**Background**
Owners of caravans, boats and horse trailers, and the yards that store them, often have to shunt a trailer where no car can turn. One person should be able to do it, standing clear with a handset. We want a tracked, remote-controlled trailer mover that carries the trailer's nose, steers beneath it and works away from the mains.

**Goals**
- Move trailers of up to 4,500 kg, with up to 450 kg resting on the coupling.
- Travel at 5 m/min or more with that load on firm, level ground, and turn on the spot.
- Climb a 10% drive.
- Stop and hold when the operator lets go of the key.
- Run for 30 minutes at full load on one charge.
- Follow uneven ground: at least 8 degrees of tilt between machine and trailer in any direction.

**Constraints**
- Our trailer bracket is fixed. It has a level slot 5.5 mm high and 70 mm wide that supports a tongue over its full length, with the tongue's top face 295 mm above ground. A 10 mm linch pin to DIN 11023 locks it.
- It must stow in a locker 600 mm long and 540 mm wide.
- Mass no more than 40 kg, for two people to lift.
- Outdoor use on asphalt, gravel and grass; IP54.
- 1,000 machines a year.
- Factory cost no more than €1,600.

**Maker**
We are a medium-sized machinery firm with our own machining, sheet metal, welding and assembly. Regional suppliers offer castings, forgings, mouldings in plastic and rubber, extrusions, gears, springs, coatings, wiring and electronics.

# The design

**What the ground will give**

I start with grip, because it limits everything else. The nose load is 450 kg, or 4,415 N. A machine of about 43 kg brings the weight on the tracks to 4,840 N. With a grip of 0.64 that is 3.1 kN of pull, whatever motors I fit.

On the level, at 2% rolling resistance, 4,543 kg needs 0.9 kN. On a 10% drive the same train needs 5.3 kN, more than the weight on the tracks. No machine of this mass can do that with 450 kg on its nose. I size the drive for 3.1 kN and will report the slope as it comes out.

**Two motors in each loop**

The belt's pitch radius on its wheels is 53.4 mm, so 3.1 kN takes 83 N m at each drive wheel. A 60 mm planetary gearmotor gives 24 N m at 33 rpm. Two a side, through 11 to 20 teeth at 95%, give 2 × 24 × 1.82 × 0.95 = 83 N m. The wheel turns at 18 rpm, which is 6.1 m/min.

One motor of twice the power would save a chain. In the same 60 mm diameter its can would be about 170 mm long instead of 85. With gearbox and brake that is 244 mm, and I have 161 mm from the mounting face to the machine's centreline, or 209 to the body's far wall if the two are staggered. A fatter can doesn't fit either: there are 65 mm between the body's floor and the tray. So four motors lie crosswise, with 4 mm between opposite brakes.

Turning on the spot scrubs both tracks. With the load spread evenly, that takes about 0.64 × 4,840 × 0.402 / 4 = 310 N m. The tracks are 286 mm apart and give 1,550 × 0.286 = 440 N m.

The front motor drives the rear one by a link chain, and a second chain goes on to the wheel. The link chain pulls 24 / 0.0225 = 1,065 N, but the gearbox shaft is rated for 800 N radially. Each chain wheel therefore runs in two 6805 bearings of its own, 48 mm apart, and the gearbox only turns it. At the 43 N m peak the drive chain carries 3.8 kN, against about 17.8 kN breaking load for an 08B.

A planetary gearbox runs backwards under load, so each motor has a spring-applied brake of 0.3 N m, lifted only while a key is held. Four of them hold 4 × 0.3 × 150 × 1.82 / 0.0534 = 6.1 kN at the belts.

**Belts, rollers and take-up**

The belts are toothed rubber with a spiral aramid cord, 149 mm wide, running between aluminium discs. Turning on the spot presses the belt's edge on a disc with up to 0.64 × 4,840 / 4 = 774 N, 27 mm outside its screws. The 3 mm of 6061-T6 then sees 774 × 27 / 156 = 134 MPa, about half its yield. The load must reach the lower run between the wheels. A plastic skid would be cheap, but at a friction of 0.2 it would eat 970 N, nearly a third of the pull. I use five aluminium rollers a side on needle bearings, and accept their mass and cost.

On a sharp threshold the whole machine may stand on one roller a side. With the load shared evenly by the roller's two bearings, the 12 mm hardened axle then sees about 1,040 N × 33 mm / 170 mm³ = 200 MPa.

The posts between body and track frame are aluminium too, on steel studs. If two of them alone held the frame's 1,210 N, each would see 605 × 74 / 427 = 105 MPa.

Both wheel axles slide 5 mm either way. I set the rear one first, for the drive chains, and then the front one, for the belts. Jack screws move them inside the body, and a snail cam backs a steel bar at each outer end. The link chain's centres are fixed, so a steel slipper takes up its wear.

**A body that is one section**

The body needs a box for battery and electronics, a deck, a slot for the tower's base, guides for a tray and rails underneath. A welded steel box would need most of these made and jigged separately, a thousand times a year. One 6063 extrusion gives them all, 452 mm long, and leaves only cuts and holes to machine. The cost aim decides this.

It also decides that both end caps come from one ASA mould, with a different 5052 panel stuck into each. The wheels are stacks of one moulded PA6-GF30 ring, 18 to a machine, and all four hubs start as the same extruded bar. Plates are laser cut, with fits, threads and countersinks machined afterwards; the eight equal wheel discs are stamped. Shafts, collars and spacers are turned.

**Carrying a nose that tilts and turns**

A hinge under the coupling would follow a ramp, but only until the machine had turned a quarter beneath the trailer. I use a ball of 36 mm for tilt, with a separate plain-bearing swivel above it for endless steering. The ball lies between a bronze race and a bronze cap. Under the full nose load the race sees 4,415 N / 572 mm² = 8 MPa. The lock ring above stops the neck at 10 degrees.

Neck and lock ring are 42CrMo4. The bracket holds the head upright, so the pull bends the neck: 3,100 N × 42 mm / 1,534 mm³ = 85 MPa at the top of its 25 mm waist.

The tongue is 5 mm thick for the 5.5 mm slot, and 68 mm wide. It can't carry that moment alone. Unsupported it would see 3,100 × 109 / 283 = 1,190 MPa, so it depends on the bracket backing it over its full length.

A 10 mm shoulder screw dowels the tower's base to the deck. It bears on 5 mm of aluminium at 3,100 / 50 = 62 MPa.

I put the tower 70 mm ahead of the middle. The coupling is then 201 mm from the panel end instead of 271, so less of the machine has to pass the bracket. At 101 mm it would be 31 mm less again, but the machine could rear when it drives away from that end. The limit there would be (4,415 × 0.100 + 420 × 0.201) / 0.186 = 2.8 kN, under the full pull, and beyond that the tilt stop would carry the difference. At 70 mm it is (4,415 × 0.131 + 420 × 0.201) / 0.186 = 3.6 kN. Only a grip above 3.6 / 4.84 = 0.74 would still bring in the stop.

**Power and wiring**

A 25.9 V, 10 Ah pack slides in from the rear onto a floating contact. The controller shares its tray, and its aerial hangs in the hollow of the plastic front cap, outside the aluminium body. The motor leads run along the floor beneath the brakes and plug in at the controller's front edge. Each cap has one lead with a plug. No cable crosses a moving joint.

**Putting it together**

The tower base goes into the deck first, then tension rods and axles. Each side builds outwards: inner plate, wheels, motor unit, rollers, drive chain, track frame, link chain, belt, outer discs, bars and cams, cover. The tray, battery and caps follow, and the ball joint and head come last. For service, two thumb screws behind the rear cap free the battery, and backing out one screw releases the head.

**Check against the brief**

- Trailer of 4,500 kg with 450 kg on the coupling: met on firm, level ground, with 3.1 kN against 0.9 kN.
- Speed: met, 6.1 m/min loaded against 5.
- Turning on the spot: to be tested. For an even load the tracks give 440 N m against 310, but the tower stands off the middle.
- 10% drive: missed with the heaviest trailer, which it takes up about 5%. It manages 10% with about 2,600 kg, if the full 450 kg still rests on the tower. Nothing within 40 kg cures that, so I ask the buyer whether these limits will do.
- Stop and hold: met on the level, where 3.1 kN of grip stops 4,543 kg from 6.1 m/min in about 8 mm once the brakes close, missed on a 10% drive with the heaviest trailer. That pulls with 4.4 kN; the brakes hold 6.1 kN, but the tracks slip at about 3.1 kN, so it needs its own brake or chocks. That brake must come on by itself, through a spring actuator on the trailer's handbrake with its own battery and receiver, lifted only while a key is held; its force and travel are to be worked out.
- 30 minutes at full load: missed. Motors and brakes draw 4 × 135 + 4 × 6 = 564 W, or 22 A at 25.9 V, which empties 10 Ah in about 27 minutes. Three cells in parallel instead of two make 15 Ah and 40 minutes, for half a kilo more. That pack is four cells, or 85 mm, longer and ends 5 mm short of the tower's backing plate. It leaves the controller 85 mm of its 170, so that must go on two stacked boards; whether they fit is to be checked.
- Tilt: met, 10 degrees all round against 8.
- Bracket: met as drawn, with a 5 mm tongue 68 mm wide for the slot of 5.5 by 70 mm, its top at 295 mm, and a 10 mm pin. The 0.5 mm left over must take the plate's tolerance and any warping from its welds, which is to be worked out.
- Locker: met, 542 mm over the lugs, or 552 with both axles right out, against 600, and 485 mm over the covers against 540.
- Mass: missed, an estimated 42.8 kg against 40. The four braked gearmotors alone weigh 8.4 kg; the rollers and separate chain-wheel bearings add more. In steel the wheel discs and posts would add 2.2 kg; the bars must stay steel, or the cams would dent them. Another 2.8 kg, and the bigger pack's extra half, make 3.3 kg that must come from the body's walls, the axles and the tower, and whether they can spare it is to be worked out.
- Gravel and grass: to be tested, since loose ground grips less and drags more.
- IP54: to be tested. The cap gasket's pressed land narrows to about 0.9 mm beside each lower cap screw, and I would look there first.
- 1,000 a year: not shown yet. The processes suit it, as none needs a larger run, but the hours of machining, welding and assembly must be added up against what the shop has.
- Cost: not costed, so €1,600 stays open until bought parts, tooling and labour are priced, which I need before release. The single body extrusion, shared cap mould, repeated wheel ring and brushed motors without encoders serve it.

The model that follows doesn't have the handbrake actuator, the bigger pack with its stacked boards or the last 3.3 kg of savings yet. I won't release it without these and the buyer's answer on the slope.

design.py (build123d, millimetres) builds the pieces and their assembly, and ends with product, the parts list, where each made piece names the folder of its shop programs. Its other words: bodies: what moves as one, the first standing still; joins: how the copies of a body hold; joints: a tree, each at 0 in the pose drawn; after: joints that move first; holds_by: the pair that keeps a setting, or hand, or load; loose: taken away before the rest moves; flexible: thin and springy; couples: gears, screws, belts and cables; rolls: how it runs on the floor; cables: drawn only; order: each copy with the way it comes from, and how far; show: about six seconds of the product at work; comes_out: pulls right out; along: threaded on before the wire is fixed; carries: the load of its use; yearly: how many are made in a year; spec: the ratings, loads, sizes and flows of such a product; drives: what moves each axis; tools: tool points with their payload. Part 1 of 4:

FILE: design.py
"""Tracked remote-controlled trailer mover, 4,500 kg class. x runs across the machine, the panel end faces -y."""

import functools
import math

from build123d import *


SIDES = (1, -1)
ON_BASE = (Align.CENTER, Align.CENTER, Align.MIN)
UNDER_BASE = (Align.CENTER, Align.CENTER, Align.MAX)
CLEAR = {3: 3.4, 4: 4.5, 5: 5.5, 6: 6.6, 8: 9}  # clearance holes, ISO 273
PITCH = {3: 0.5, 4: 0.7, 5: 0.8, 6: 1, 8: 1.25}  # coarse threads

# Belts
TOOTH_PITCH = 11.18  # inner teeth, on the cord
WHEEL_TEETH, RUN_TEETH = 30, 36  # round a wheel and along one straight run
BELT_TEETH = WHEEL_TEETH + 2 * RUN_TEETH
AXLE_Y, AXLE_Z = RUN_TEETH * TOOTH_PITCH / 2, 70
BELT_W, BELT_INNER_R, BELT_BACK_R = 149, 52, 60
TOOTH_H, TOOTH_ROOT, TOOTH_TIP = 3.5, 5.5, 3.5
TOOTH_X = (88, 166.5)  # the rollers run on the smooth lanes either side
CORD_R, CORD_T, CORD_W = WHEEL_TEETH * TOOTH_PITCH / 2 / math.pi, 1, 145
LUG_H, LUG_ROOT, LUG_TIP, LUG_END_SLOPE = AXLE_Z - BELT_BACK_R, 14, 9, 1.2
LUG_LENGTHS, LUG_GAP = (49.5, 36, 38.5), 12.5  # every third row is turned end for end
LUG_START = 0.5  # in tooth pitches, from the front of the upper run

# Wheels
WHEEL_X0, WHEEL_W = 68, 150
WHEEL_X1, BELT_X = WHEEL_X0 + WHEEL_W, WHEEL_X0 + WHEEL_W / 2
DISC_D, DISC_T, DISC_BORE = 124, 3, 36
HUB_D, HUB_BORE, LOBE_W, LOBE_R, LOBES = 49, 38, 10, 29, 6  # five teeth a lobe: the rings' grooves line up however they go on
HUB_THREAD = 12  # M5
HUB_SPIGOT, HUB_SPIGOT_PLAY, SPROCKET_THREAD = 47, 0.03, 18  # 47 H7/g6 centres the sprocket; M6 in the lobes behind it
RING_STEP, RING_W, RING_R, RING_WALL, RING_RIM, RING_DRAFT, RING_PLAY = 30, 29.8, 51.9, 3, 2.4, 0.6, 0.3
EDGE_RING_T = 6  # carries the belt's edge beyond the drive chain
WHEEL_BEARING = (20, 42, 12, 27)  # 6004: bore, outside, width, inner ring
AXLE_D, AXLE_HALF, AXLE_SLOT = 19.96, 235, 20.1  # 20 f7 in the 6004 bores
COLLAR_D, COLLAR_NOSE, COLLAR_BORE = 30, 26, 20.2
CUP_D, CUP_T, CUP_DEEP = 48, 3.5, 2  # the inner collar holds the axle's seal over the slot in the body
AXLE_SEAL = (44, 19.5, 3)  # outside, bore, free thickness: a third is squeezed out
SHIM_D, SHIM_T = 28, 1  # DIN 988, picked at assembly for 0.1 of end play
CLIP_GROOVE, CLIP_GROOVE_W, CLIP_T = 19, 1.3, 1.2  # DIN 471 20 x 1.2

# Body and deck
BODY_HALF, BODY_X, BODY_Z = 226, 58, 40
LOWER_WALL, UPPER_WALL, FLOOR_T, LEDGE_Z, CEILING_Z = 10, 5, 5, 110, 157
SHOULDER_X, SHOULDER_Z, DECK_THREAD = 41, 151, 7  # the deck screws end blind in these shoulders
DECK_Z, CHANNEL_X, CHANNEL_Z, DECK_FLAT_X = 173.5, 40, 163, 49
WING_X, WING_Z, WING_EDGE_Z, WING_CROWN, WING_WALL = 94, 148, 154, (72, 168), 3
WING_GROOVES, WING_GROOVE_X, WING_GROOVE_STEP, WING_GROOVE_W, WING_GROOVE_DEEP = 7, 67.5, 3.7, 1.4, 0.7
RAIL_Z, RAIL_T, RAIL_X, RAIL_LIP = 24, 3.5, 63, 8
CAP_SCREW_X, CAP_SCREW_Z, CAP_THREAD = 52.5, (45.5, 158), 14
RIB_X, RIB_Z, RIB_H, RIB_SCREW_X, RIB_THREAD = 38, 100, 8, 42, 12  # tray and battery latch are screwed to the ends of these ribs
LIP_W, LIP_T, LIP_PLAY = 3, 2, 0.5  # holds the tray's edges down
TAKE_UP = 5  # each axle slides so far either way: the rear one sets the drive chains, then the front one the belts
JACK_X, JACK_L, JACK_FLAT_W, JACK_FLAT_DEEP = 36, 45, 16, 1.5
ROD_D, ROD_HOLE, ROD_Y, ROD_SEAT = 16, 16.1, 173, 2
ROD_SEAL, ROD_SEAL_X, ROD_GROOVE_W, ROD_LEAD = (13, 2), 54, 2.65, 0.8  # O-ring: bore, cord

# End caps: x as the body's, y up, z outwards
GASKET_T, GASKET_GAP, CAP_STOP_D = 2, 1.35, 7.5  # foam, squeezed until the cap's stops meet the body
CAP_WALL, CAP_FLANGE, CAP_PROUD, CAP_DRAFT, CAP_EDGE_R = 3, 4, 1, 2, 1.5
CAP_X, CAP_Z0 = 57.5, 39.5
CAP_CROWN_R = 200  # across the front
CAP_FRONT = ((36, 16.5), (52, 28.5), (68, 35), (84, 37.5), (100, 38.5), (116, 37), (132, 34), (148, 30), (164, 24.5), (180, 15))  # height, depth at the middle
SHELF_Z, DRAIN_Z, DRAINS, DRAIN_W, DRAIN_H, DRAIN_STEP, DRAIN_BAR_Z = 160, 167.5, 5, 13, 3.6, 15.8, 172
PANEL_W, PANEL_H, PANEL_T, PANEL_LEAN, PANEL_Z, PANEL_DEPTH = 74, 54, 1.5, 11, 131, 27.3
RIM_W, RIM_GAP = 2.5, 0.5  # the rim round the panel
BOSS_R, BOSS_TIP_Z = 11.5, 124.5
LOUVRE_Z, LOUVRE_W, LOUVRE_H, LOUVRE_DEEP = (52, 68, 84), 81, 7, 1.2
WELL_D, GRIP_Z, GRIP_H, GRIP_DEEP, GRIP_FLANK = 12, 124, 13, 6.5, 55  # the grips' height is that of their floors
CAP_RIB_T = 1.6  # joins each upper screw well to the shelf, so that the gasket is pressed all round
LEAF_W, LEAF_DEEP = 16, 0.6  # the field round each upper screw well, with two square corners
SOCKET_AT, BUTTON_AT, LAMP_AT = (-22.5, 12.5), (22, -11.5), (-22.5, -11.5)  # on the panel, from its middle
WINDOW_D, LAMP_WINDOW_D = 19, 7  # behind the panel

# Side covers: x along the track, y up, z outwards
COVER_X, COVER_R, COVER_FLANGE, COVER_H, COVER_WALL, COVER_DRAFT = 222.5, 51, 8.5, 20, 2.5, 2
DOME_R, DOME_STEP, DOME_KNEE, LABEL_R, LABEL_DEEP, LABEL_SLOPE = 41.5, 3, (31, 17), 17, 1.2, 1.5
COVER_SCREW = (97.5, 40.5)
COVER_COLLAR_D, COVER_COLLAR_Z, COVER_WELL_D, COVER_WELL_Z, COVER_BOSS_D = 12, 13.5, 8, 9.5, 9  # each screw's head lies flush in a raised collar
PAD_W, PAD_H, PAD_PROUD, PAD_WALL, RIDGE_HALF, RIDGE_H, RIDGE_W = 31, 11.5, 3.2, 2, 190, 1, 3.5

# Belt guides
GUIDE_Y, GUIDE_T, GUIDE_TOP, GUIDE_FLAT, GUIDE_WING, GUIDE_ANGLE, GUIDE_BEND_R = 127.5, 1.5, 147, 14, 4.5, 35, 6
GUIDE_WING_Z, GUIDE_FOOT_W, GUIDE_FOOT_Z, GUIDE_SCREW_STEP = 123, 26, (103.5, 121), 14

# Track frames
FRAME_HALF, FRAME_X0, FRAME_X1, FRAME_BAND_X, FRAME_RIB_X, FRAME_H = 143, 212, 219, 225, 228, 48
FRAME_BAND, FRAME_RIB_W, FRAME_SCALLOP_R = (-26, 31), 4.5, 68
BAR_W, BAR_T, BAR_NOSE, BAR_CORNER, BAR_SEAT_R = 40, 5, 30, 10, 30
CAM_Y, CAM_R, CAM_RISE, CAM_HOLE = 20, 14.5, 3.4, 8.4  # a cam backs each bar: its radius as set, and its rise in a quarter turn
CAM_PIN_D, CAM_PIN_R, CAM_PIN_ANGLE = 5, 12, 110  # for a pin spanner
INNER_T, INNER_Z = 6, (AXLE_Z - FRAME_H, 146)
DOWEL_D, DOWEL_L, DOWEL_Y = 6, 16, 130  # ISO 2338, through the inner plate into the body
POST_AF, POST_STUD, POST_STUD_L, POST_THREAD, POST_Y, MID_POST_Y = 16, 16, 25, 18, 118, 22  # each M8 stud starts so far below its post's shoulder
ROOT_D, ROOT_L, SPIGOT_D, SPIGOT_L, SPIGOT_DEEP, SPIGOT_PLAY = 12, 3.5, 12, 2.8, 3, 0.05  # posts and spacers stand in reamed holes, and so keep plates and frame in line
SPACER_D, SPACER_BORE = 16, 8.5
ROLLER_D, ROLLER_BAND, ROLLER_WAIST, ROLLER_BORE, ROLLER_X1 = 25, 20, 16, 12.5, 188
ROLLER_AXLE_D, ROLLER_THREAD, ROLLER_PLAY = 12, 15, 0.3
ROLLER_SEAT, ROLLER_SEAT_DEEP, ROLLER_SEAT_LEAD = ROLLER_AXLE_D + 0.03, 3, 0.3  # 12 F7 for the h6 shaft, in inner plate and frame
NEEDLE_D, NEEDLE_L, NEEDLE_SINK = 16, 14, 0.3  # HK1214-2RS
ROLLER_SPACER_D, ROLLER_DISC_D, ROLLER_DISC_T, ROLLER_GRIP = 14, 22, 2, 0.07  # disc and spacer are so much tight on the axle, and keep the roller captive
ROLLER_Y = (-110, -55, 0, 55, 110)
ROLLER_Z = AXLE_Z - BELT_INNER_R + ROLLER_D / 2

# Drives
CHAIN_PITCH, CHAIN_ROLLER, CHAIN_TOOTH_W = 12.7, 8.51, 7.2  # ISO 606 08B-1
SMALL_TEETH, LARGE_TEETH, LINK_CHAIN, DRIVE_CHAIN = 11, 20, 34, 36
CHAIN_SLACK = 0.1  # off the link chain's taut centres, a sag of 3; its slipper keeps it so, as the rear axle does the drive chain
MOTOR_Y, MOTOR_Z, MOTOR_X = ((LINK_CHAIN - SMALL_TEETH) * CHAIN_PITCH / 2 - CHAIN_SLACK) / 2, 78, 161
GEARBOX_D, GEARBOX_L, CAN_D, CAN_L, BRAKE_D, BRAKE_L = 60, 58, 60, 85, 42, 16
GLAND_D, GLAND_L, GLAND_R, GLAND_ANGLE, MOTOR_LEAD_D = 8, 6, 24.5, 15, 6.5  # the lead leaves the can's end along the axis, inside its diameter
MOTOR_TURN = 225  # the glands lie forward and down, the left ones lower than the right
MOTOR_SHAFT, MOTOR_SHAFT_L, MOTOR_BOSS, MOTOR_BOSS_H, MOTOR_PCD = 14, 35, 40, 2.5, 52  # the usual face of a 60 mm planetary gearbox
KEY_W, KEY_L, KEY_AT, KEY_SINK, KEYWAY_TO = 5, 20, 23, 3, 9.3  # DIN 6885
MOTOR_PLATE_T, MOTOR_PLATE_HALF, MOTOR_PLATE_H, PILOT_DEEP = 10, 130, 60, 3
LINK_NOTCH_W, LINK_NOTCH_DEEP = 30, 15  # the link chain's connecting link is closed here
DRIVE_X, LINK_X = WHEEL_X1 - (RING_STEP + EDGE_RING_T) / 2, 181
SPROCKET_T, SPROCKET_SPACER_D, SPROCKET_SPACER_PLAY, BOLT_NOTCH_W = 6, 67, 0.1, 11.5
CHAIN_HUB_D, CHAIN_HUB_X, CHAIN_BORE_L, CHAIN_RELIEF, CHAIN_SCREW_X = 28, MOTOR_X + PILOT_DEEP, 32, 20, (DRIVE_X + LINK_X) / 2
SLIPPER_T, SLIPPER_FLAT, SLIPPER_R, SLIPPER_RAMP, SLIPPER_GAP = 6, 50, 40, 30, 1.5  # the link chain's rollers run on its edge
SLIPPER_Y, SLIPPER_LIFT, SLIPPER_SPACER_D = 27.5, 17, 16  # its screws rise so far in the frame's slots, which takes up 7 of chain, 1.7 %
SLIPPER_PAD_W, SLIPPER_PAD_T = 16, 6  # the frame is milled flat under their heads
TIP_OVER_PITCH, TOOTH_EASE, TOOTH_EASE_R = 2.2, 1.2, 4
HUB_BEARING = (25, 37, 7, 28.8)  # 6805: bore, outside, width, inner ring; two carry each chain wheel, and the gearbox only turns it
SEAL_BORE, SEAL_CORD, SEAL_GROOVE_D, SEAL_GROOVE_DEEP, CAN_HOLE = 59, 3, 65, 4, 61  # the ring is stretched on the motor's can

# Tower
TOWER_Y, COUPLING_Z = -70, 295
BASE_L, BASE_W, BASE_T, BASE_PLAY = 120, 96, 5, 0.5
BASE_SCREW = (45, 28)
SHOULDER_D, SHOULDER_L, BACKING_W, BACKING_L, BACKING_T = 10, 10, 80, 30, 10  # an ISO 7379 screw dowels the base plate and clamps it to the deck
SOCKET_D, SOCKET_BORE, SOCKET_TOP, SOCKET_SCREW_Z, SOCKET_BEAD = 60, 50, 214, 205.5, 4
SOCKET_Z = CHANNEL_Z + BASE_T
BALL_R, BALL_PLAY, BALL_FOOT, TILT = 18, 0.05, 13.5, 10
BALL_Z = SOCKET_Z + BALL_R
HOLLOW_D, HOLLOW_Z, RACE_BORE = 22, -8, 20  # room for the shoulder screw's head, from the ball's centre
BALL_CAP_H, BALL_CAP_BORE = 10, 30.4  # it passes over the journal
LOCK_TOP, LOCK_PLAY, LOCK_GROOVE_D, LOCK_GROOVE_W = 212.5, 0.06, 45.8, 8.6
CENTRING_D, CENTRING_BORE, CENTRING_T = 40, 28.5, 8
NECK_D, NECK_FILLET = 25, 1.5
SWIVEL_D, SWIVEL_Z, NECK_TOP = 29.96, 228, 274  # 30 f7
DOG_D, DOG_L, DOG_PLAY = 4, 3.2, 0.5  # the retaining screw's point, ISO 4028, stands under the journal
SLEEVE_D, SLEEVE_Z, SLEEVE_SEAM_Z, SLEEVE_SCREW_Z, SLEEVE_BEAD = 50, 221, 231, 225.5, 3.5
SEAM_W, SEAM_R = 3, 2.7
BUSH = (30, 34, 20)  # wrapped bush, ISO 3547
THRUST_BORE, THRUST_D, THRUST_T = 18, 32, 1.5  # ISO 6525
HEAD_T, HEAD_W, HEAD_TIP, HEAD_TAPER, HEAD_NOSE_R, HEAD_BACK, HEAD_HOLE = 5, 68, 85, 28, 25, 38, 14
EAR_W, PIN_Y, PIN_HOLE = 26, 49.5, 11
LUG_W, LUG_DROP, LUG_FRONT = 52, 14, 12
PIN_D, PIN_L, PIN_HEAD, PIN_FLATS, PIN_TALL, PIN_RING, PIN_WIRE = 10, 42, 14, 11.5, 10, 48, 3.4  # DIN 11023

# Tray, battery and controller
TRAY_T, TRAY_R, TRAY_X, TRAY_RELIEF = 2, 2, 52.3, 3
TRAY_HALF, TRAY_REAR = BODY_HALF - TRAY_R, 221.5
TAB_X, TAB_H, NOTCH_DEEP = (34, 46.5), 17, 14  # two tabs stop the tray on the ribs' ends; the motor leads come up between them
LATCH_Z = (95, 122)
BATTERY_W, BATTERY_L, BATTERY_H = 78, 190, 44
STRAP_W, STRAP_L, STRAP_H, STRAP_T, STRAP_Z = 60, 16, 15, 1.2, 126  # the loop that the pack is drawn out by
STOP_W, STOP_H, SIDE_STOP_Y, BATTERY_PLAY, LATCH_PLAY = 24, 14, (75, 140), 0.5, 1
DOCK_W, DOCK_H, DOCK_Z = 50, 31, 130  # the pack slides onto a contact on this flange
CONTACT_FLANGE, CONTACT_HOLES, CONTACT_L, CONTACT_CUP, CONTACT_PIN, CONTACT_WALL = (42, 16, 3.7), 33, 13, 6, 4.5, 1
CONTACT_FLOAT, CONTACT_LEAD = 0.5, 1  # it floats on two standoffs, and the pack's funnel finds it
STANDOFF_D, STANDOFF_L = 4.2, 6
BOARD_W, BOARD_L, BOARD_T, BOARD_Y, BOARD_HOLES, BOARD_MID_HOLE_Y = 92, 170, 1.6, -105, (83, 161), -9
BRIDGE_X, BRIDGE_Y, BRIDGE_SIZE = (14.5, 29.5), -33, (10, 9.2, 4.4)  # half bridges, from the board's middle
BRIDGE_PAD = (72, 16, 4.5)  # gap pad under them
# Sockets: width, depth, length, and the plug's length beyond. All but the lamp's lie flat, with their mouths at the board's ends.
XT90, MINI_FIT, MICRO_FIT, XH_3 = (21, 10.4, 22, 12), (9.6, 10, 12.8, 10), (18.7, 7.4, 9.9, 7), (9.9, 5.8, 7, 3)
XT90_PINS, MINI_FIT_PINS = (10.9, 3.8, 24.6), (4.2, 1.8, 13.9, 19.4)  # pitch, hole, each row's distance from the mouth
PEG_D, MINI_FIT_PEG, MICRO_FIT_PEGS = 3, 6.6, (3.84, 4.6)  # from the mouth; either side, and from the mouth
MOTOR_PLUG_X = (-16, -28, 16, 28)  # left rear, left front, right rear, right front: the leads cross over as they leave the motors
LAMP_PLUG_AT, AERIAL_AT = (-26, 78), (-15.5, 48)  # on the board
FUSE_AT, FUSE_PEG = (30, 40), 2.4
REAR_PLUG, REAR_PLUG_AT = (10, 5, 14, 6), (-44.25, 133)  # the rear cap plugs in beside the battery, at the body's mouth
REAR_TAB_W, REAR_TAB_H, REAR_COLLAR, REAR_BARB = 9.5, 33, 2, 0.5
JACK_TAB_W, SMA_D, SMA_PITCH, SMA_AF, SMA_L, SMA_NUT_T = 14, 6.35, 0.706, 8, 10, 2  # SMA bulkhead jack, 1/4-36, on a tab at the tray's front
AERIAL_D, AERIAL_L, AERIAL_OUT, AERIAL_THREAD = 8, 48, 11, 4  # it hangs in the hollow of the plastic front cap


def both_sides(points):
    """The points at +x and at -x."""
    return [(side * x, y) for x, y in points for side in SIDES]


def corners(x, y):
    return both_sides([(x, y), (x, -y)])


def belt_place(teeth):
    """On the wheels' centre line, so many tooth pitches from the front of the upper run; +y points out of the loop."""
    half = BELT_TEETH / 2
    turns, along = divmod(teeth % BELT_TEETH, half)
    wrap = max(along - RUN_TEETH, 0) * 360 / WHEEL_TEETH
    return Rot(0, 0, 180 * turns) * Pos(min(along, RUN_TEETH) * TOOTH_PITCH - AXLE_Y, 0) * Rot(0, 0, -wrap)


def tooth_outline(play=0.0):
    """An inner tooth of the belt, standing on +y."""
    tip, root = BELT_INNER_R - TOOTH_H - play, BELT_INNER_R + 1
    spread = (TOOTH_ROOT - TOOTH_TIP) / 2 * (TOOTH_H + 1) / TOOTH_H
    return [(-TOOTH_TIP / 2 - play, tip), (TOOTH_TIP / 2 + play, tip), (TOOTH_TIP / 2 + spread + play, root), (-TOOTH_TIP / 2 - spread - play, root)]


@functools.cache
def lug_row(turned):
    root = BELT_BACK_R - 1
    spread = (LUG_ROOT - LUG_TIP) / 2 * (LUG_H + 1) / LUG_H
    lengths = LUG_LENGTHS[::-1] if turned else LUG_LENGTHS
    with BuildPart() as row:
        with BuildSketch():
            Polygon((-LUG_TIP / 2 - spread, root), (LUG_TIP / 2 + spread, root), (LUG_TIP / 2, AXLE_Z), (-LUG_TIP / 2, AXLE_Z), align=None)
        extrude(amount=BELT_W / 2, both=True)
        with BuildSketch(Plane.YZ):  # two gaps part the row into three lugs
            with Locations((0, lengths[0] + LUG_GAP / 2 - BELT_W / 2), (0, BELT_W / 2 - lengths[2] - LUG_GAP / 2)):
                Polygon((root, LUG_END_SLOPE - LUG_GAP / 2), (AXLE_Z, -LUG_GAP / 2), (AXLE_Z, LUG_GAP / 2), (root, LUG_GAP / 2 - LUG_END_SLOPE), align=None)
        extrude(amount=LUG_ROOT, both=True, mode=Mode.SUBTRACT)
    return row.part


@functools.cache
def belt_teeth():
    with BuildSketch() as teeth:
        with Locations(*[belt_place(k + 0.5) for k in range(BELT_TEETH)]):
            Polygon(*tooth_outline(), align=None)
    return teeth.sketch


def belt_lugs():
    return [lug_row(k % 3 == 0).moved(belt_place(2 * k + LUG_START)) for k in range(BELT_TEETH // 2)]


def make_belt_cord():
    with BuildPart() as cord:
        with BuildSketch(Plane.XY.offset(-BELT_W / 2)):  # it starts at the inner edge, as in any raw-edged toothed belt
            SlotCenterToCenter(2 * AXLE_Y, 2 * CORD_R + CORD_T)
            SlotCenterToCenter(2 * AXLE_Y, 2 * CORD_R - CORD_T, mode=Mode.SUBTRACT)
        extrude(amount=CORD_W)
    return cord.part


def make_belt():
    """x along the track, y up, z outwards."""
    with BuildPart() as belt:
        with BuildSketch():
            SlotCenterToCenter(2 * AXLE_Y, 2 * BELT_BACK_R)
            SlotCenterToCenter(2 * AXLE_Y, 2 * BELT_INNER_R, mode=Mode.SUBTRACT)
        extrude(amount=BELT_W / 2, both=True)
        with BuildSketch(Plane.XY.offset(TOOTH_X[0] - BELT_X)):
            add(belt_teeth())
        extrude(amount=TOOTH_X[1] - TOOTH_X[0])
        add(belt_lugs())
        add(make_belt_cord(), mode=Mode.SUBTRACT)
    return belt.part


def wing_arc(inset=0.0):
    """Centre and radius of the wing's upper face, at +x."""
    arc = Edge.make_three_point_arc((DECK_FLAT_X, DECK_Z), WING_CROWN, (WING_X, WING_EDGE_Z))
    return arc.arc_center, arc.radius - inset


def on_wing(x, inset=0.0):
    centre, radius = wing_arc(inset)
    return x, centre.Y + math.sqrt(radius**2 - (x - centre.X) ** 2)


@functools.cache
def body_room():
    """The long hollow of the body, with the slots that the tray slides in and the ribs that it is screwed to."""
    lower, upper, lip = BODY_X - LOWER_WALL, BODY_X - UPPER_WALL, LEDGE_Z + TRAY_T + LIP_PLAY
    with BuildSketch() as room:
        with BuildLine():
            Polyline((0, BODY_Z + FLOOR_T), (lower, BODY_Z + FLOOR_T), (lower, LEDGE_Z), (upper, LEDGE_Z), (upper, SHOULDER_Z), (SHOULDER_X, SHOULDER_Z), (SHOULDER_X, CEILING_Z), (0, CEILING_Z))
            mirror(about=Plane.YZ)
        make_face()
        fillet(room.vertices().group_by(Axis.Y)[0], 2)
        fillet(room.vertices().filter_by_position(Axis.Y, SHOULDER_Z - 1, CEILING_Z + 1).filter_by(lambda v: abs(v.X) > 1), 0.8)
        with Locations(*both_sides([(lower, RIB_Z)])):
            RectangleRounded(2 * (lower - RIB_X), RIB_H, 2, mode=Mode.SUBTRACT)
        with Locations(*both_sides([(upper, lip + LIP_T / 2)])):
            RectangleRounded(2 * LIP_W, LIP_T, 0.8, mode=Mode.SUBTRACT)
    return room.sketch


@functools.cache
def body_section():
    slot_x, slot_z = BASE_W / 2 + BASE_PLAY, SOCKET_Z + BASE_PLAY
    rail_x, void_x = BODY_X - UPPER_WALL, WING_X - WING_WALL
    with BuildSketch() as section:
        with BuildLine():
            Polyline((0, CHANNEL_Z), (slot_x, CHANNEL_Z), (slot_x, slot_z), (CHANNEL_X, slot_z), (CHANNEL_X, DECK_Z), (DECK_FLAT_X, DECK_Z))
            ThreePointArc((DECK_FLAT_X, DECK_Z), WING_CROWN, (WING_X, WING_EDGE_Z))
            Polyline((WING_X, WING_EDGE_Z), (WING_X, WING_Z), (BODY_X, WING_Z), (BODY_X, BODY_Z - 2), (rail_x + RAIL_T, BODY_Z - 3.5), (rail_x + RAIL_T, RAIL_Z + RAIL_T),
                     (RAIL_X - 2.5, RAIL_Z + RAIL_T), (RAIL_X - 2.5, RAIL_Z + RAIL_LIP), (RAIL_X, RAIL_Z + RAIL_LIP), (RAIL_X, RAIL_Z), (rail_x, RAIL_Z), (rail_x, BODY_Z), (0, BODY_Z), (0, CHANNEL_Z))
        make_face()
        fillet([v for v in section.vertices() if round(v.X) in (WING_X, CHANNEL_X) or round(v.Y) == RAIL_Z], 1)
        with BuildSketch(mode=Mode.SUBTRACT):  # the wing is hollow
            with BuildLine():
                ThreePointArc(on_wing(BODY_X, WING_WALL + 0.5), on_wing(WING_CROWN[0], WING_WALL + 0.5), on_wing(void_x - 2, WING_WALL + 0.5))
                Polyline(on_wing(void_x - 2, WING_WALL + 0.5), (void_x - 2, WING_Z + WING_WALL), (BODY_X, WING_Z + WING_WALL), on_wing(BODY_X, WING_WALL + 0.5))
            make_face()
        centre, _ = wing_arc()
        for k in range(WING_GROOVES):
            x, z = on_wing(WING_GROOVE_X + k * WING_GROOVE_STEP)
            with Locations(Location((x, z), -math.degrees(math.atan2(x - centre.X, z - centre.Y)))):
                Rectangle(WING_GROOVE_W, 2 * WING_GROOVE_DEEP, mode=Mode.SUBTRACT)
        mirror(about=Plane.YZ)
        add(body_room(), mode=Mode.SUBTRACT)
    return section.sketch


POSTS = [(-POST_Y, AXLE_Z), (POST_Y, AXLE_Z), (-MID_POST_Y, MOTOR_Z), (MID_POST_Y, MOTOR_Z)]
DOWELS = both_sides([(DOWEL_Y, RIB_Z)])
MOTORS = [(-MOTOR_Y, MOTOR_Z), (MOTOR_Y, MOTOR_Z)]
CAP_SCREWS = both_sides([(CAP_SCREW_X, z) for z in CAP_SCREW_Z])
BASE_SCREWS = [(x, TOWER_Y + y) for x, y in corners(*BASE_SCREW)]
RIB_SCREWS = both_sides([(RIB_SCREW_X, RIB_Z)])
DOWEL_SEAT, DOWEL_DEEP = DOWEL_D - 0.01, DOWEL_L - INNER_T + 0.5
RAIL_GAP_R = 5  # cutter's corner


def make_body():
    with BuildPart() as body:
        with BuildSketch(Plane.XZ):
            add(body_section())
        extrude(amount=BODY_HALF, both=True)
        with BuildSketch(Plane.YZ):  # right through both walls
            with Locations(*both_sides([(AXLE_Y, AXLE_Z)])):
                SlotCenterToCenter(2 * TAKE_UP, AXLE_SLOT)
            with Locations(*MOTORS):
                Circle(CAN_HOLE / 2)
            with Locations(*POSTS):
                Circle(8 / 2)
            with Locations(*both_sides([(ROD_Y, AXLE_Z)])):
                Circle(ROD_HOLE / 2)
            with Locations((0, BODY_Z)):  # the rails make way for the roller bolts
                RectangleRounded(2 * FRAME_HALF + 2, 2 * BODY_Z, RAIL_GAP_R, align=(Align.CENTER, Align.MAX))
        extrude(amount=RAIL_X + 1, both=True, mode=Mode.SUBTRACT)
        with Locations(*[Location((x, y, AXLE_Z), (0, math.copysign(90, -x), 0)) for x, y in corners(BODY_X, ROD_Y)]):  # lead-ins for the rods' O-rings
            Cone(ROD_HOLE / 2 + ROD_LEAD, ROD_HOLE / 2, ROD_LEAD, align=ON_BASE, mode=Mode.SUBTRACT)
        with BuildSketch(Plane.YZ.offset(BODY_X), Plane.YZ.offset(-BODY_X)):
            with Locations(*DOWELS):
                Circle(DOWEL_SEAT / 2)
        extrude(amount=DOWEL_DEEP, both=True, mode=Mode.SUBTRACT)
        with BuildSketch(Plane.YZ.offset(BODY_X), Plane.YZ.offset(-BODY_X)):  # O-ring seats
            with Locations(*MOTORS):
                Circle(SEAL_GROOVE_D / 2)
        extrude(amount=SEAL_GROOVE_DEEP, both=True, mode=Mode.SUBTRACT)
        with Locations(*[(x, y, DECK_Z) for x, y in BASE_SCREWS]):
            Cylinder(CLEAR[4] / 2, DECK_Z - SOCKET_Z, align=UNDER_BASE, mode=Mode.SUBTRACT)
            Cylinder(4 / 2, DECK_Z - CHANNEL_Z + DECK_THREAD, align=UNDER_BASE, mode=Mode.SUBTRACT)
        with BuildSketch(Plane.XZ.offset(BODY_HALF), Plane.XZ.offset(-BODY_HALF)):
            with Locations(*CAP_SCREWS):
                Circle(4 / 2)
        extrude(amount=CAP_THREAD, both=True, mode=Mode.SUBTRACT)
        with BuildSketch(Plane.XZ.offset(BODY_HALF), Plane.XZ.offset(-BODY_HALF)):
            with Locations(*RIB_SCREWS):
                Circle(4 / 2)
        extrude(amount=RIB_THREAD, both=True, mode=Mode.SUBTRACT)
        with Locations((0, TOWER_Y, CHANNEL_Z)):
            Hole(SHOULDER_D / 2, CHANNEL_Z - CEILING_Z)
    return body.part


def cap_outline(inset=0.0):
    """The cap seen from the end: the body's section, a little proud of it."""
    x, tip, top = CAP_X - inset, WING_X + CAP_PROUD - inset, DECK_Z + CAP_PROUD - inset
    wing, edge = WING_Z - CAP_PROUD + inset, min(inset, 2.5)
    crown = [on_wing(at, inset - CAP_PROUD) for at in (WING_CROWN[0], tip - 1.2 * edge)]
    with BuildSketch() as outline:
        with BuildLine():
            Polyline((0, CAP_Z0 + inset), (x, CAP_Z0 + inset), (x, wing), (crown[1][0], wing), crown[1])
            ThreePointArc(crown[1], crown[0], (DECK_FLAT_X, top))
            Line((DECK_FLAT_X, top), (0, top))
            mirror(about=Plane.YZ)
        make_face()
        fillet([v for v in outline.vertices() if v.Y < WING_EDGE_Z + 3 and abs(v.X) > 1], 2 if inset < 2 else 0.8)
    return outline.sketch


def cap_front(inset=0.0):
    """All that lies behind the cap's crowned front."""
    with BuildPart() as front:
        for height, depth in CAP_FRONT:
            with BuildSketch(Plane.XZ.offset(-height)):
                with BuildLine():
                    half = WING_X + 10
                    drop = CAP_CROWN_R - math.sqrt(CAP_CROWN_R**2 - half**2)
                    ThreePointArc((-half, depth - inset - drop), (0, depth - inset), (half, depth - inset - drop))
                    Polyline((half, depth - inset - drop), (half, -40), (-half, -40), (-half, depth - inset - drop))
                make_face()
        loft()
    return front.part


def cap_blank(inset, start):
    depth = 42
    with BuildPart() as blank:
        with BuildSketch(Plane.XY.offset(start)):
            add(cap_outline(inset))
        with BuildSketch(Plane.XY.offset(depth)):
            add(cap_outline(inset + (depth - start) * math.tan(math.radians(CAP_DRAFT if inset == 0 else CAP_DRAFT / 2))))
        loft(ruled=True)
        add(cap_front(inset), mode=Mode.INTERSECT)
    return blank.part


PANEL_PLANE = Plane((0, PANEL_Z, PANEL_DEPTH), x_dir=(1, 0, 0), z_dir=(0, math.sin(math.radians(PANEL_LEAN)), math.cos(math.radians(PANEL_LEAN))))
BOSS_DEPTH = PANEL_DEPTH - PANEL_T + (PANEL_Z - BOSS_TIP_Z) * math.tan(math.radians(PANEL_LEAN)) - BOSS_R  # the boss's upright axis
TRAVEL_LAMP_DEPTH = BOSS_DEPTH + 2
PANEL_FOOT = PANEL_PLANE.from_local_coords((0, -PANEL_H / 2 - RIM_W, -PANEL_T))


def cap_grips(grow):
    floor, half, deep = CAP_X - GRIP_DEEP - grow, GRIP_H / 2 + grow * math.tan(math.radians(GRIP_FLANK / 2)), 2 * GRIP_DEEP
    flare = deep / math.tan(math.radians(GRIP_FLANK))
    with BuildSketch() as grips:
        Polygon((floor, GRIP_Z - half), (floor + deep, GRIP_Z - half - flare), (floor + deep, GRIP_Z + half + flare), (floor, GRIP_Z + half), align=None)
        fillet(grips.vertices().group_by(Axis.X)[0], 4 + grow)
        mirror(about=Plane.YZ)
    return grips.sketch


def cap_recesses(grow):
    """What is sunk into the cap's front; grown by a wall, it shapes the room behind."""
    lean, out = math.tan(math.radians(PANEL_LEAN)), 50
    foot_y, foot_z = PANEL_FOOT.Y - grow, PANEL_FOOT.Z - grow * (1 - lean)
    shelf = SHELF_Z - grow
    with BuildPart() as sunk:
        with BuildSketch(Plane.YZ):  # the panel's seat, the sill under it and the shelf above
            Polygon((foot_y - 0.95 * (out - foot_z), out), (foot_y, foot_z), (shelf, foot_z - (shelf - foot_y) * lean), (shelf + 0.4, CAP_FLANGE - grow * 3), (DECK_Z + 9, CAP_FLANGE - grow * 3), (DECK_Z + 9, out), align=None)
        extrude(amount=CHANNEL_X + 8, both=True)
        with BuildSketch(Plane.XZ):
            with Locations((0, 19)):
                Trapezoid(2 * (CHANNEL_X + grow) + 1.2, 64, 90 - CAP_DRAFT, rotation=180)
        extrude(amount=-DECK_Z - 10, mode=Mode.INTERSECT)
        with BuildPart(mode=Mode.SUBTRACT):  # the boss that houses the travel lamp stays standing
            with Locations(Location((0, BOSS_TIP_Z - 16, BOSS_DEPTH), (-90, 0, 0))):
                Cylinder(BOSS_R - grow, shelf + 0.5 - BOSS_TIP_Z + 16, align=ON_BASE)
            with Locations(Location((0, shelf + 0.45, CAP_FLANGE), (1.2, 0, 0))):
                Box(3 * BOSS_R, 4, 90, align=(Align.CENTER, Align.MIN, Align.CENTER), mode=Mode.SUBTRACT)
        floor, well = CAP_FLANGE - 3 * grow, WELL_D / 2 - 0.5 + 0.75 * grow
        with BuildSketch(Plane.XY.offset(floor)):  # screw wells and finger grips
            with Locations(*both_sides([(CAP_SCREW_X, CAP_SCREW_Z[1])])):
                Circle(well)
            if grow:  # the wells' walls run into the wings and into the shelf
                with Locations(*both_sides([((CAP_SCREW_X + CAP_X) / 2, CAP_SCREW_Z[1])])):
                    Rectangle(CAP_X - CAP_SCREW_X, well + 0.8, align=(Align.CENTER, Align.MAX))
                with Locations(*both_sides([((CHANNEL_X + CAP_SCREW_X) / 2, SHELF_Z)])):
                    Rectangle(CAP_SCREW_X - CHANNEL_X, CAP_RIB_T)
            with Locations(*both_sides([(CAP_SCREW_X + 5.5, CAP_SCREW_Z[0] - 5.5)])):
                RectangleRounded(21 + 2 * grow, 21 + 2 * grow, 5 + grow)
            add(cap_grips(grow))
        extrude(amount=out, taper=-1)
    return sunk.part


def cap_louvres():
    with BuildPart() as louvres:
        for height in LOUVRE_Z:
            with BuildSketch(Plane.XY.offset(10)):
                with Locations((0, height + LOUVRE_H / 2)):
                    Rectangle(LOUVRE_W - 1, LOUVRE_H - 1)
            extrude(amount=40, taper=-1.5)
        add(cap_front(LOUVRE_DEEP), mode=Mode.SUBTRACT)
    return louvres.part


def cap_leaves():
    with BuildPart() as leaves:
        with BuildSketch(Plane.XY.offset(10)) as leaf:
            with Locations((CAP_SCREW_X, CAP_SCREW_Z[1])):
                Rectangle(LEAF_W, LEAF_W)
            fillet(leaf.vertices().filter_by(lambda v: (v.X > CAP_SCREW_X) == (v.Y > CAP_SCREW_Z[1])), LEAF_W / 2)
            mirror(about=Plane.YZ)
        extrude(amount=30)
        add(cap_front(LEAF_DEEP), mode=Mode.SUBTRACT)
    return leaves.part


def cap_rim():
    """The panel lies flush in it."""
    with BuildPart() as rim:
        with BuildSketch(PANEL_PLANE.offset(-PANEL_T)):
            with Locations((0, -RIM_GAP)):
                Rectangle(2 * CHANNEL_X + RIM_GAP, PANEL_H + 2 * RIM_W)
            RectangleRounded(PANEL_W + 2 * RIM_GAP, PANEL_H + 2 * RIM_GAP, 1 + RIM_GAP, mode=Mode.SUBTRACT)
        extrude(amount=PANEL_T, dir=(0, 0, 1))
    return rim.part


def cap_openings():
    with BuildPart() as openings:
        with BuildSketch(Plane.XY.offset(-0.5)):
            with Locations(*CAP_SCREWS):
                Circle(CLEAR[4] / 2)
            with Locations((0, DRAIN_Z)), GridLocations(DRAIN_STEP, 0, DRAINS, 1):
                RectangleRounded(DRAIN_W, DRAIN_H, 0.8)
            with Locations((0, DRAIN_BAR_Z)):  # the bar over the drains lies below the wings
                Rectangle(2 * CHANNEL_X - 1, DECK_Z - DRAIN_BAR_Z + 5, align=(Align.CENTER, Align.MIN))
        extrude(amount=CAP_FLANGE + 1, taper=-1)
        with BuildSketch(Plane.XY.offset(12)):  # windows for the panel's fittings
            for (x, y), size in ((SOCKET_AT, WINDOW_D), (BUTTON_AT, WINDOW_D), (LAMP_AT, LAMP_WINDOW_D)):
                with Locations((x, PANEL_PLANE.from_local_coords((x, y, -4)).Y)):
                    Circle(size / 2)
        extrude(amount=22, taper=-1)
    return openings.part


@functools.cache
def cap_outside():
    with BuildPart() as cap:
        add(cap_blank(0, 0))
        fillet(cap.faces().filter_by(GeomType.BSPLINE).sort_by(SortBy.AREA)[-1].edges(), CAP_EDGE_R)
        add(cap_recesses(0), mode=Mode.SUBTRACT)
        add(cap_rim())
        add(cap_louvres(), mode=Mode.SUBTRACT)
        add(cap_leaves(), mode=Mode.SUBTRACT)
        add(cap_openings(), mode=Mode.SUBTRACT)
    return cap.part


@functools.cache
def cap_room():
    with BuildPart() as room:
        add(cap_blank(CAP_WALL + 0.4, -1))
        add(cap_recesses(CAP_WALL - 0.4), mode=Mode.SUBTRACT)
    return room.part


def cap_stops():
    with BuildPart() as stops:
        with Locations(*CAP_SCREWS):
            Cylinder(CAP_STOP_D / 2, GASKET_GAP, align=UNDER_BASE)
            Cylinder(CLEAR[4] / 2, GASKET_GAP, align=UNDER_BASE, mode=Mode.SUBTRACT)
    return stops.part


def make_end_cap():
    with BuildPart() as cap:
        add(cap_outside())
        add(cap_room(), mode=Mode.SUBTRACT)
        add(cap_stops())
        with Locations(Location((0, SHELF_Z - 2, TRAVEL_LAMP_DEPTH), (90, 0, 0))):  # the travel lamp shines up out of the boss
            Cylinder(5 / 2, 8, mode=Mode.SUBTRACT)
    return cap.part


def panel_outline():
    lean = math.sin(math.radians(PANEL_LEAN))
    tip = (BOSS_TIP_Z - PANEL_Z) / math.cos(math.radians(PANEL_LEAN))
    with BuildSketch() as outline:
        RectangleRounded(PANEL_W, PANEL_H, 1)
        with Locations((0, tip + BOSS_R / lean)):  # round the boss
            Ellipse(BOSS_R + 0.4, (BOSS_R + 0.4) / lean, mode=Mode.SUBTRACT)
    return outline.sketch


def make_rear_panel():
    with BuildPart() as panel:
        extrude(panel_outline(), amount=PANEL_T)
    return panel.part


def make_front_panel():
    with BuildPart() as panel:
        extrude(panel_outline(), amount=PANEL_T)
        with Locations(SOCKET_AT, BUTTON_AT):
            Hole(12.2 / 2)
        with Locations(LAMP_AT):
            Hole(3.2 / 2)
    return panel.part


def cover_shape(inset, start):
    """Flange and dome, as a solid: one half section, run along the straights and turned round the ends."""
    lean = math.tan(math.radians(COVER_DRAFT))
    rim, flange, top = COVER_R - inset, COVER_FLANGE - inset, COVER_H - inset
    foot, knee = DOME_R - inset * 0.9, (DOME_KNEE[0] - inset * 0.4, DOME_KNEE[1] - inset * 0.9)
    brow = (foot - 0.4, COVER_FLANGE + DOME_STEP - inset * 0.6)
    label = LABEL_R + inset * 0.3
    with BuildSketch(Plane.YZ) as section:
        with BuildLine():
            Polyline((0, start), (rim - start * lean, start), (rim - flange * lean, flange), (foot, flange), brow)
            ThreePointArc(brow, knee, (label + 1, top))
            Polyline((label + 1, top), (label, top), (label - LABEL_SLOPE, top - LABEL_DEEP), (0, top - LABEL_DEEP), (0, start))
        make_face()
        fillet(section.vertices().sort_by(Axis.X)[-2], 0.5 if inset else 1.5)
        fillet(section.vertices().sort_by_distance((*brow, 0))[0], 1.5)
    with BuildPart() as shape:
        extrude(section.sketch, amount=AXLE_Y, both=True)
        mirror(about=Plane.XZ)
        for side in SIDES:
            revolve(section.sketch.moved(Pos(-AXLE_Y, 0)).rotate(Axis.Z, 90 + 90 * side), Axis((side * AXLE_Y, 0, 0), (0, 0, 1)), 180)
    return shape.part


COVER_SCREWS = corners(*COVER_SCREW)
COVER_BOSS_L = COVER_X - FRAME_X1


PADS = both_sides([(GUIDE_Y, COVER_R + RIDGE_H + 0.2)])


@functools.cache
def cover_outside():
    with BuildPart() as cover:
        add(cover_shape(0, 0))
        with BuildSketch():  # ridge along the top
            with Locations((0, COVER_R + RIDGE_H)):
                Rectangle(2 * RIDGE_HALF, RIDGE_H + 1, align=(Align.CENTER, Align.MAX))
        extrude(amount=RIDGE_W, taper=COVER_DRAFT)
        with BuildSketch():  # pads over the belt guides' screws
            with Locations(*PADS):
                Rectangle(PAD_W, PAD_H, align=(Align.CENTER, Align.MAX))
        extrude(amount=COVER_FLANGE + PAD_PROUD, taper=COVER_DRAFT)
        with Locations(*[(x, y, COVER_COLLAR_Z) for x, y in COVER_SCREWS]):
            Cone(COVER_COLLAR_D / 2 + 0.3, COVER_COLLAR_D / 2, COVER_COLLAR_Z - COVER_FLANGE + 1, align=UNDER_BASE)
            Cone(COVER_COLLAR_D / 2 + 0.2, COVER_COLLAR_D / 2 + 1.5, COVER_H - COVER_COLLAR_Z, align=ON_BASE, mode=Mode.SUBTRACT)
            Cone(COVER_WELL_D / 2, COVER_WELL_D / 2 + 0.15, COVER_COLLAR_Z - COVER_WELL_Z, align=UNDER_BASE, mode=Mode.SUBTRACT)
    return cover.part


def cover_bosses():
    with BuildPart() as bosses:
        with Locations(*[(x, y, COVER_WELL_Z - COVER_WALL + 0.3) for x, y in COVER_SCREWS]):
            Cone(COVER_WELL_D / 2 + 1.8, COVER_WELL_D / 2 + 2.2, COVER_H - COVER_WELL_Z, align=ON_BASE)
            Cone(COVER_BOSS_D / 2 - 0.2, COVER_BOSS_D / 2, COVER_WELL_Z - COVER_WALL + 0.3 + COVER_BOSS_L, align=UNDER_BASE)
    return bosses.part


def cover_pockets():
    """The pads are hollow and open at the top, where the belt guides' screws show."""
    with BuildPart() as pockets:
        with BuildSketch():
            with Locations(*PADS):
                Rectangle(PAD_W - 2 * PAD_WALL, 2 * (PAD_H + PAD_WALL))
        extrude(amount=COVER_FLANGE + PAD_PROUD - COVER_WALL, taper=COVER_DRAFT)
        add(cover_outside(), mode=Mode.INTERSECT)
    return pockets.part


def cover_holes():
    with BuildPart() as holes:
        with Locations(*[(x, y, -COVER_BOSS_L) for x, y in COVER_SCREWS]):
            Cone(CLEAR[4] / 2, CLEAR[4] / 2 + 0.12, COVER_BOSS_L + COVER_WELL_Z, align=ON_BASE)
    return holes.part


@functools.cache
def cover_room():
    with BuildPart() as room:
        add(cover_shape(COVER_WALL, -COVER_BOSS_L - 1))
        add(cover_pockets())
        add(cover_bosses(), mode=Mode.SUBTRACT)
    return room.part


def make_side_cover():
    with BuildPart() as cover:
        add(cover_outside())
        with Locations(*COVER_SCREWS):
            Cylinder(COVER_BOSS_D / 2 + 1, COVER_BOSS_L, align=UNDER_BASE)
        add(cover_room(), mode=Mode.SUBTRACT)
        add(cover_holes(), mode=Mode.SUBTRACT)
    return cover.part


GUIDE_SCREW_Z = AXLE_Z + COVER_SCREW[1]
GUIDE_SCREWS = both_sides([(GUIDE_SCREW_STEP / 2, 0)])
GUIDE_WING_Y = (GUIDE_WING_Z - GUIDE_SCREW_Z, GUIDE_TOP - GUIDE_SCREW_Z)


def guide_flat():
    """The part of the belt guide that lies on the frame; its origin is between the screws."""
    with BuildSketch() as flat:
        with Locations((0, sum(GUIDE_FOOT_Z) / 2 - GUIDE_SCREW_Z)):
            RectangleRounded(GUIDE_FOOT_W, GUIDE_FOOT_Z[1] - GUIDE_FOOT_Z[0], 2)
        Rectangle(GUIDE_FLAT, GUIDE_WING_Y[1], align=(Align.CENTER, Align.MIN))
        with Locations(*GUIDE_SCREWS):
            Circle(CLEAR[4] / 2, mode=Mode.SUBTRACT)
    return flat.sketch

def make_belt_guide():
    with BuildPart() as guide:
        extrude(guide_flat(), amount=GUIDE_T)
        with BuildSketch(Plane.XZ.offset(-GUIDE_WING_Y[1])):  # two wings lead the belt in
            with BuildLine():
                bend = JernArc((GUIDE_FLAT / 2, GUIDE_T / 2), (1, 0), GUIDE_BEND_R + GUIDE_T / 2, GUIDE_ANGLE)
                Line(bend @ 1, bend @ 1 + (bend % 1) * GUIDE_WING)
            trace(line_width=GUIDE_T)
            mirror(about=Plane.YZ)
        extrude(amount=GUIDE_WING_Y[1] - GUIDE_WING_Y[0], dir=(0, -1, 0))
    return guide.part


LOBE_HALF_STEP = 180 / LOBES
LOBE_AT, BETWEEN_LOBES = [[(place.position.X, place.position.Y) for place in PolarLocations(LOBE_R, LOBES, start)] for start in (0, LOBE_HALF_STEP)]


def make_wheel_disc():
    with BuildPart() as disc:
        Cylinder(DISC_D / 2, DISC_T, align=ON_BASE)
        Hole(DISC_BORE / 2)
        with Locations(*LOBE_AT):
            Hole(CLEAR[5] / 2)
    return disc.part


def turned(profile):
    """Within a BuildPart: turns the half section, given as (radius, z), about z. A third number is the radius of an arc that ends there, positive if it bends left."""
    with BuildLine(Plane.XZ) as outline:
        for start, end in zip(profile, profile[1:] + profile[:1]):
            if len(end) > 2:
                RadiusArc(start[:2], end[:2], -end[2])
            else:
                Line(start[:2], end[:2])
    revolve(Face(Wire(outline.edges())), Axis.Z)


def make_base_plate():
    with BuildPart() as plate:
        with BuildSketch() as flat:
            RectangleRounded(BASE_W, BASE_L, 2)
            with Locations(*corners(BASE_SCREW[0] + 3, BASE_SCREW[1])):  # the deck screws pass through these notches and keep the plate square
                SlotCenterToCenter(6, 5, mode=Mode.SUBTRACT)
            Circle(SHOULDER_D / 2, mode=Mode.SUBTRACT)  # reamed
        extrude(amount=BASE_T)
    return plate.part


def make_backing_plate():
    """It lies under the deck, and the body's shoulders keep it from turning."""
    with BuildPart() as plate:
        with BuildSketch():
            RectangleRounded(BACKING_W, BACKING_L, 3)
        extrude(amount=BACKING_T)
        Hole(8 / 2)
    return plate.part


SOCKET_H = SOCKET_TOP - SOCKET_Z


def socket_profile():
    r, bore = SOCKET_D / 2, SOCKET_BORE / 2
    return [(bore, 0), (r + SOCKET_BEAD, 0), (r + SOCKET_BEAD, 0.5), (r, SOCKET_BEAD + 0.5, 1.5 * SOCKET_BEAD), (r, SOCKET_H - 0.7), (r - 0.7, SOCKET_H), (bore + 0.5, SOCKET_H), (bore, SOCKET_H - 0.5)]


def make_socket():
    with BuildPart() as socket:
        turned(socket_profile())
        with Locations(*[Location((0, 0, SOCKET_SCREW_Z - SOCKET_Z), turn) for turn in ((90, 0, 0), (0, 90, 0))]):
            Cylinder(8 / 2, 2 * SOCKET_D, mode=Mode.SUBTRACT)
    return socket.part


SLEEVE_H = COUPLING_Z - HEAD_T - SLEEVE_Z
SLEEVE_DEEP = NECK_TOP + THRUST_T - SLEEVE_Z


def sleeve_outside():
    r, seam = SLEEVE_D / 2, SLEEVE_SEAM_Z - SLEEVE_Z
    return [(r - 0.7, 0), (r, 0.7), (r, seam - SEAM_W / 2), (r, seam + SEAM_W / 2, SEAM_R), (r, SLEEVE_H - SLEEVE_BEAD - 0.5), (r + SLEEVE_BEAD, SLEEVE_H - 0.5, 2 * SLEEVE_BEAD), (r + SLEEVE_BEAD, SLEEVE_H)]


def make_sleeve():
    bore = BUSH[1] / 2
    with BuildPart() as sleeve:
        turned([(bore + 0.7, 0), *sleeve_outside(), (HEAD_HOLE / 2, SLEEVE_H), (HEAD_HOLE / 2, SLEEVE_DEEP), (bore, SLEEVE_DEEP), (bore, 0.7)])
        with Locations(Location((0, 0, SLEEVE_SCREW_Z - SLEEVE_Z), (0, 90, 0))):
            Cylinder(6 / 2, SLEEVE_D, align=ON_BASE, mode=Mode.SUBTRACT)
    return sleeve.part


def ear():
    with BuildSketch() as shape:
        with Locations((0, PIN_Y - EAR_W / 2)):
            SlotCenterToCenter(EAR_W, EAR_W, rotation=90)
    return shape.sketch


def make_head_plate():
    nose = Vector(0, HEAD_NOSE_R - HEAD_TIP)
    shoulder = Vector(HEAD_W / 2, -HEAD_TAPER)
    reach = shoulder - nose
    touch = nose + (reach.normalized() * HEAD_NOSE_R).rotate(Axis.Z, -math.degrees(math.acos(HEAD_NOSE_R / reach.length)))
    with BuildPart() as plate:
        with BuildSketch() as flat:
            Polygon((-touch.X, touch.Y), (touch.X, touch.Y), (shoulder.X, shoulder.Y), (HEAD_W / 2, HEAD_BACK), (-HEAD_W / 2, HEAD_BACK), (-shoulder.X, shoulder.Y), align=None)
            fillet(flat.vertices().group_by(Axis.Y)[1], 60)
            fillet(flat.vertices().group_by(Axis.Y)[-1], 2)
            with Locations(nose):
                Circle(HEAD_NOSE_R)
            add(ear())
            fillet([v for v in flat.vertices() if abs(v.Y - HEAD_BACK) < 0.01 and abs(v.X) < EAR_W], 3)
            Circle(HEAD_HOLE / 2, mode=Mode.SUBTRACT)
            with Locations((0, PIN_Y)):
                Circle(PIN_HOLE / 2, mode=Mode.SUBTRACT)
        extrude(amount=HEAD_T)
    return plate.part


def make_pin_lug():
    with BuildPart() as lug:
        with BuildSketch() as flat:
            with Locations((0, (HEAD_BACK + LUG_FRONT) / 2)):
                Rectangle(LUG_W, HEAD_BACK - LUG_FRONT)
            fillet(flat.vertices(), 1.5)
            add(ear())
            fillet([v for v in flat.vertices() if abs(v.Y - HEAD_BACK) < 0.01 and abs(v.X) < EAR_W / 2 + 1], 3)
            Circle(SLEEVE_D / 2, mode=Mode.SUBTRACT)
            with Locations((0, PIN_Y)):
                Circle(PIN_HOLE / 2, mode=Mode.SUBTRACT)
        extrude(amount=HEAD_T)
    return lug.part


def make_cap_gasket():
    with BuildPart() as gasket:
        with BuildSketch():
            add(cap_outline())
            with Locations((0, CHANNEL_Z)):
                Rectangle(2 * CHANNEL_X, 20, align=(Align.CENTER, Align.MIN), mode=Mode.SUBTRACT)
            with Locations((0, (BODY_Z + FLOOR_T + CEILING_Z) / 2)):
                RectangleRounded(2 * (BODY_X - LOWER_WALL) - 2, CEILING_Z - BODY_Z - FLOOR_T, 8, mode=Mode.SUBTRACT)
            with Locations(*both_sides([(CAP_SCREW_X, CAP_SCREW_Z[1])])):
                Circle(CAP_STOP_D / 2, mode=Mode.SUBTRACT)
            with Locations(*both_sides([(CAP_SCREW_X + 5, CAP_SCREW_Z[0] - 5)])):  # it passes inside the lower stops
                RectangleRounded(CAP_STOP_D + 10, CAP_STOP_D + 10, CAP_STOP_D / 2, mode=Mode.SUBTRACT)
        extrude(amount=GASKET_T)
    return gasket.part


@functools.cache
def hub_outline(play=0.0):
    with BuildSketch() as outline:
        Circle(HUB_D / 2 + play)
        with PolarLocations(LOBE_R / 2, LOBES):
            SlotCenterToCenter(LOBE_R, LOBE_W + 2 * play)
        fillet([v for v in outline.vertices() if abs(Vector(v).length - HUB_D / 2 - play) < 0.01], 1.5)
    return outline.sketch


HUB_SEAT = WHEEL_BEARING[1] - 0.02  # 42 N7
HUB_ENDS = (Plane.XY, Plane((0, 0, WHEEL_W), x_dir=(1, 0, 0), z_dir=(0, 0, -1)))
HUB_SHOULDER = WHEEL_W - RING_STEP


def wheel_hub(tapped_ends):
    with BuildPart() as hub:
        extrude(hub_outline(), amount=WHEEL_W)
        Hole(HUB_BORE / 2)
        with Locations(*HUB_ENDS):
            Cylinder(HUB_SEAT / 2, WHEEL_BEARING[2], align=ON_BASE, mode=Mode.SUBTRACT)
            Cone(HUB_SEAT / 2 + 0.4, HUB_SEAT / 2, 0.4, align=ON_BASE, mode=Mode.SUBTRACT)
        with Locations(*tapped_ends), Locations(*LOBE_AT):
            Cylinder(5 / 2, HUB_THREAD, align=ON_BASE, mode=Mode.SUBTRACT)
    return hub.part


def make_wheel_hub():
    return wheel_hub(HUB_ENDS)


def make_drive_hub():
    """Its outer end is cut back to a spigot; six bolts clamp the sprocket, between its spacers, to the ends of the lobes."""
    r, out = (HUB_SPIGOT - HUB_SPIGOT_PLAY) / 2, LOBE_R + LOBE_W
    with BuildPart() as hub:
        add(wheel_hub(HUB_ENDS[:1]))
        with BuildPart(mode=Mode.SUBTRACT):
            turned([(r, HUB_SHOULDER), (out, HUB_SHOULDER), (out, WHEEL_W), (r - 0.4, WHEEL_W), (r, WHEEL_W - 0.4)])
        with Locations(*[(x, y, HUB_SHOULDER) for x, y in LOBE_AT]):
            Cylinder(6 / 2, SPROCKET_THREAD, align=UNDER_BASE, mode=Mode.SUBTRACT)
    return hub.part


def ring_outline(inset):
    with BuildSketch() as outline:
        Circle(RING_R - inset)
        with PolarLocations(0, WHEEL_TEETH, 180 / WHEEL_TEETH):
            Polygon(*tooth_outline(0.2 + inset), align=None, mode=Mode.SUBTRACT)
    return outline.sketch


def ring_pockets(inset):
    with BuildSketch() as pockets:
        Circle(BELT_INNER_R - TOOTH_H - RING_RIM - inset)
        add(hub_outline(RING_WALL + inset), mode=Mode.SUBTRACT)
        with PolarLocations(0, 2 * LOBES):
            Rectangle(RING_R, RING_RIM + 2 * inset, align=(Align.MIN, Align.CENTER), mode=Mode.SUBTRACT)
    return pockets.faces().sort_by(lambda face: math.atan2(face.center().Y, face.center().X))


def make_wheel_ring():
    """Parted in its middle, where the web lies."""
    draft, face = RING_W / 2 * math.tan(math.radians(RING_DRAFT)), Pos(0, 0, RING_W / 2)
    with BuildPart() as ring:
        loft([ring_outline(0), face * ring_outline(draft)], ruled=True)
        loft([hub_outline(RING_PLAY), face * hub_outline(RING_PLAY + draft)], ruled=True, mode=Mode.SUBTRACT)
        for floor, mouth in zip(ring_pockets(draft), ring_pockets(0)):
            loft([Pos(0, 0, RING_WALL / 2) * floor, face * mouth], ruled=True, mode=Mode.SUBTRACT)
        mirror(about=Plane.XY)
    return ring.part


def pitch_radius(teeth):
    return CHAIN_PITCH / 2 / math.sin(math.pi / teeth)


def gap_form(teeth):
    """ISO 606: radius of a roller's seat, radius of the flank, and half the angle that the seat spans."""
    return 0.52 * CHAIN_ROLLER, 0.12 * CHAIN_ROLLER * (teeth + 2), math.radians(65 - 45 / teeth)


def sprocket_gaps(teeth):
    """One of them points along +x."""
    pitch, (seat, flank, span) = pitch_radius(teeth), gap_form(teeth)
    end = Vector(pitch - seat * math.cos(span), seat * math.sin(span))
    with BuildSketch() as gap:
        with BuildLine():
            ThreePointArc((end.X, -end.Y), (pitch - seat, 0), end)
            rise = JernArc(end, (math.sin(span), math.cos(span)), flank, math.degrees((TIP_OVER_PITCH + 3.4) / flank))
            mirror(rise, about=Plane.XZ)
            Line(rise @ 1, ((rise @ 1).X, -(rise @ 1).Y))
        make_face()
        with Locations(((rise @ 1).X, 0)):
            Rectangle(2, 2 * (rise @ 1).Y, align=(Align.MIN, Align.CENTER))
    with BuildSketch() as gaps:
        with PolarLocations(0, teeth):
            add(gap.sketch)
    return gaps.sketch


def sprocket_outline(teeth):
    with BuildSketch() as outline:
        Circle(pitch_radius(teeth) + TIP_OVER_PITCH)
        add(sprocket_gaps(teeth), mode=Mode.SUBTRACT)
    return outline.sketch


def sprocket_flat(bore=HUB_SPIGOT):
    with BuildSketch() as flat:
        add(sprocket_outline(LARGE_TEETH))
        Circle(bore / 2, mode=Mode.SUBTRACT)
    return flat.sketch


def make_wheel_sprocket():
    """The outer disc is screwed to it, between the bolts."""
    with BuildPart() as sprocket:
        extrude(sprocket_flat(), amount=SPROCKET_T)
        with Locations(*LOBE_AT):
            Hole(CLEAR[6] / 2)
        with Locations(*BETWEEN_LOBES):
            Hole(5 / 2)
    return sprocket.part


def make_edge_ring():
    """Its notches make room for the heads of the sprocket's bolts."""
    with BuildPart() as ring:
        with BuildSketch() as flat:
            Circle(RING_R)
            Circle(HUB_SPIGOT / 2 + RING_PLAY / 2, mode=Mode.SUBTRACT)
            with PolarLocations(LOBE_R / 2, LOBES):
                SlotCenterToCenter(LOBE_R, BOLT_NOTCH_W, mode=Mode.SUBTRACT)
            fillet([v for v in flat.vertices() if Vector(v).length < HUB_D / 2], 1)
            with Locations(*BETWEEN_LOBES):
                Circle(CLEAR[5] / 2, mode=Mode.SUBTRACT)
        extrude(amount=EDGE_RING_T)
    return ring.part


SPROCKET_SPACER_L = (RING_STEP - EDGE_RING_T - SPROCKET_T) / 2


def tube(outside, bore, length, lead=0.0):
    with BuildPart() as piece:
        Cylinder(outside / 2, length, align=ON_BASE)
        if lead:
            chamfer(piece.edges().filter_by(GeomType.CIRCLE), lead)
        Hole(bore / 2)
    return piece.part
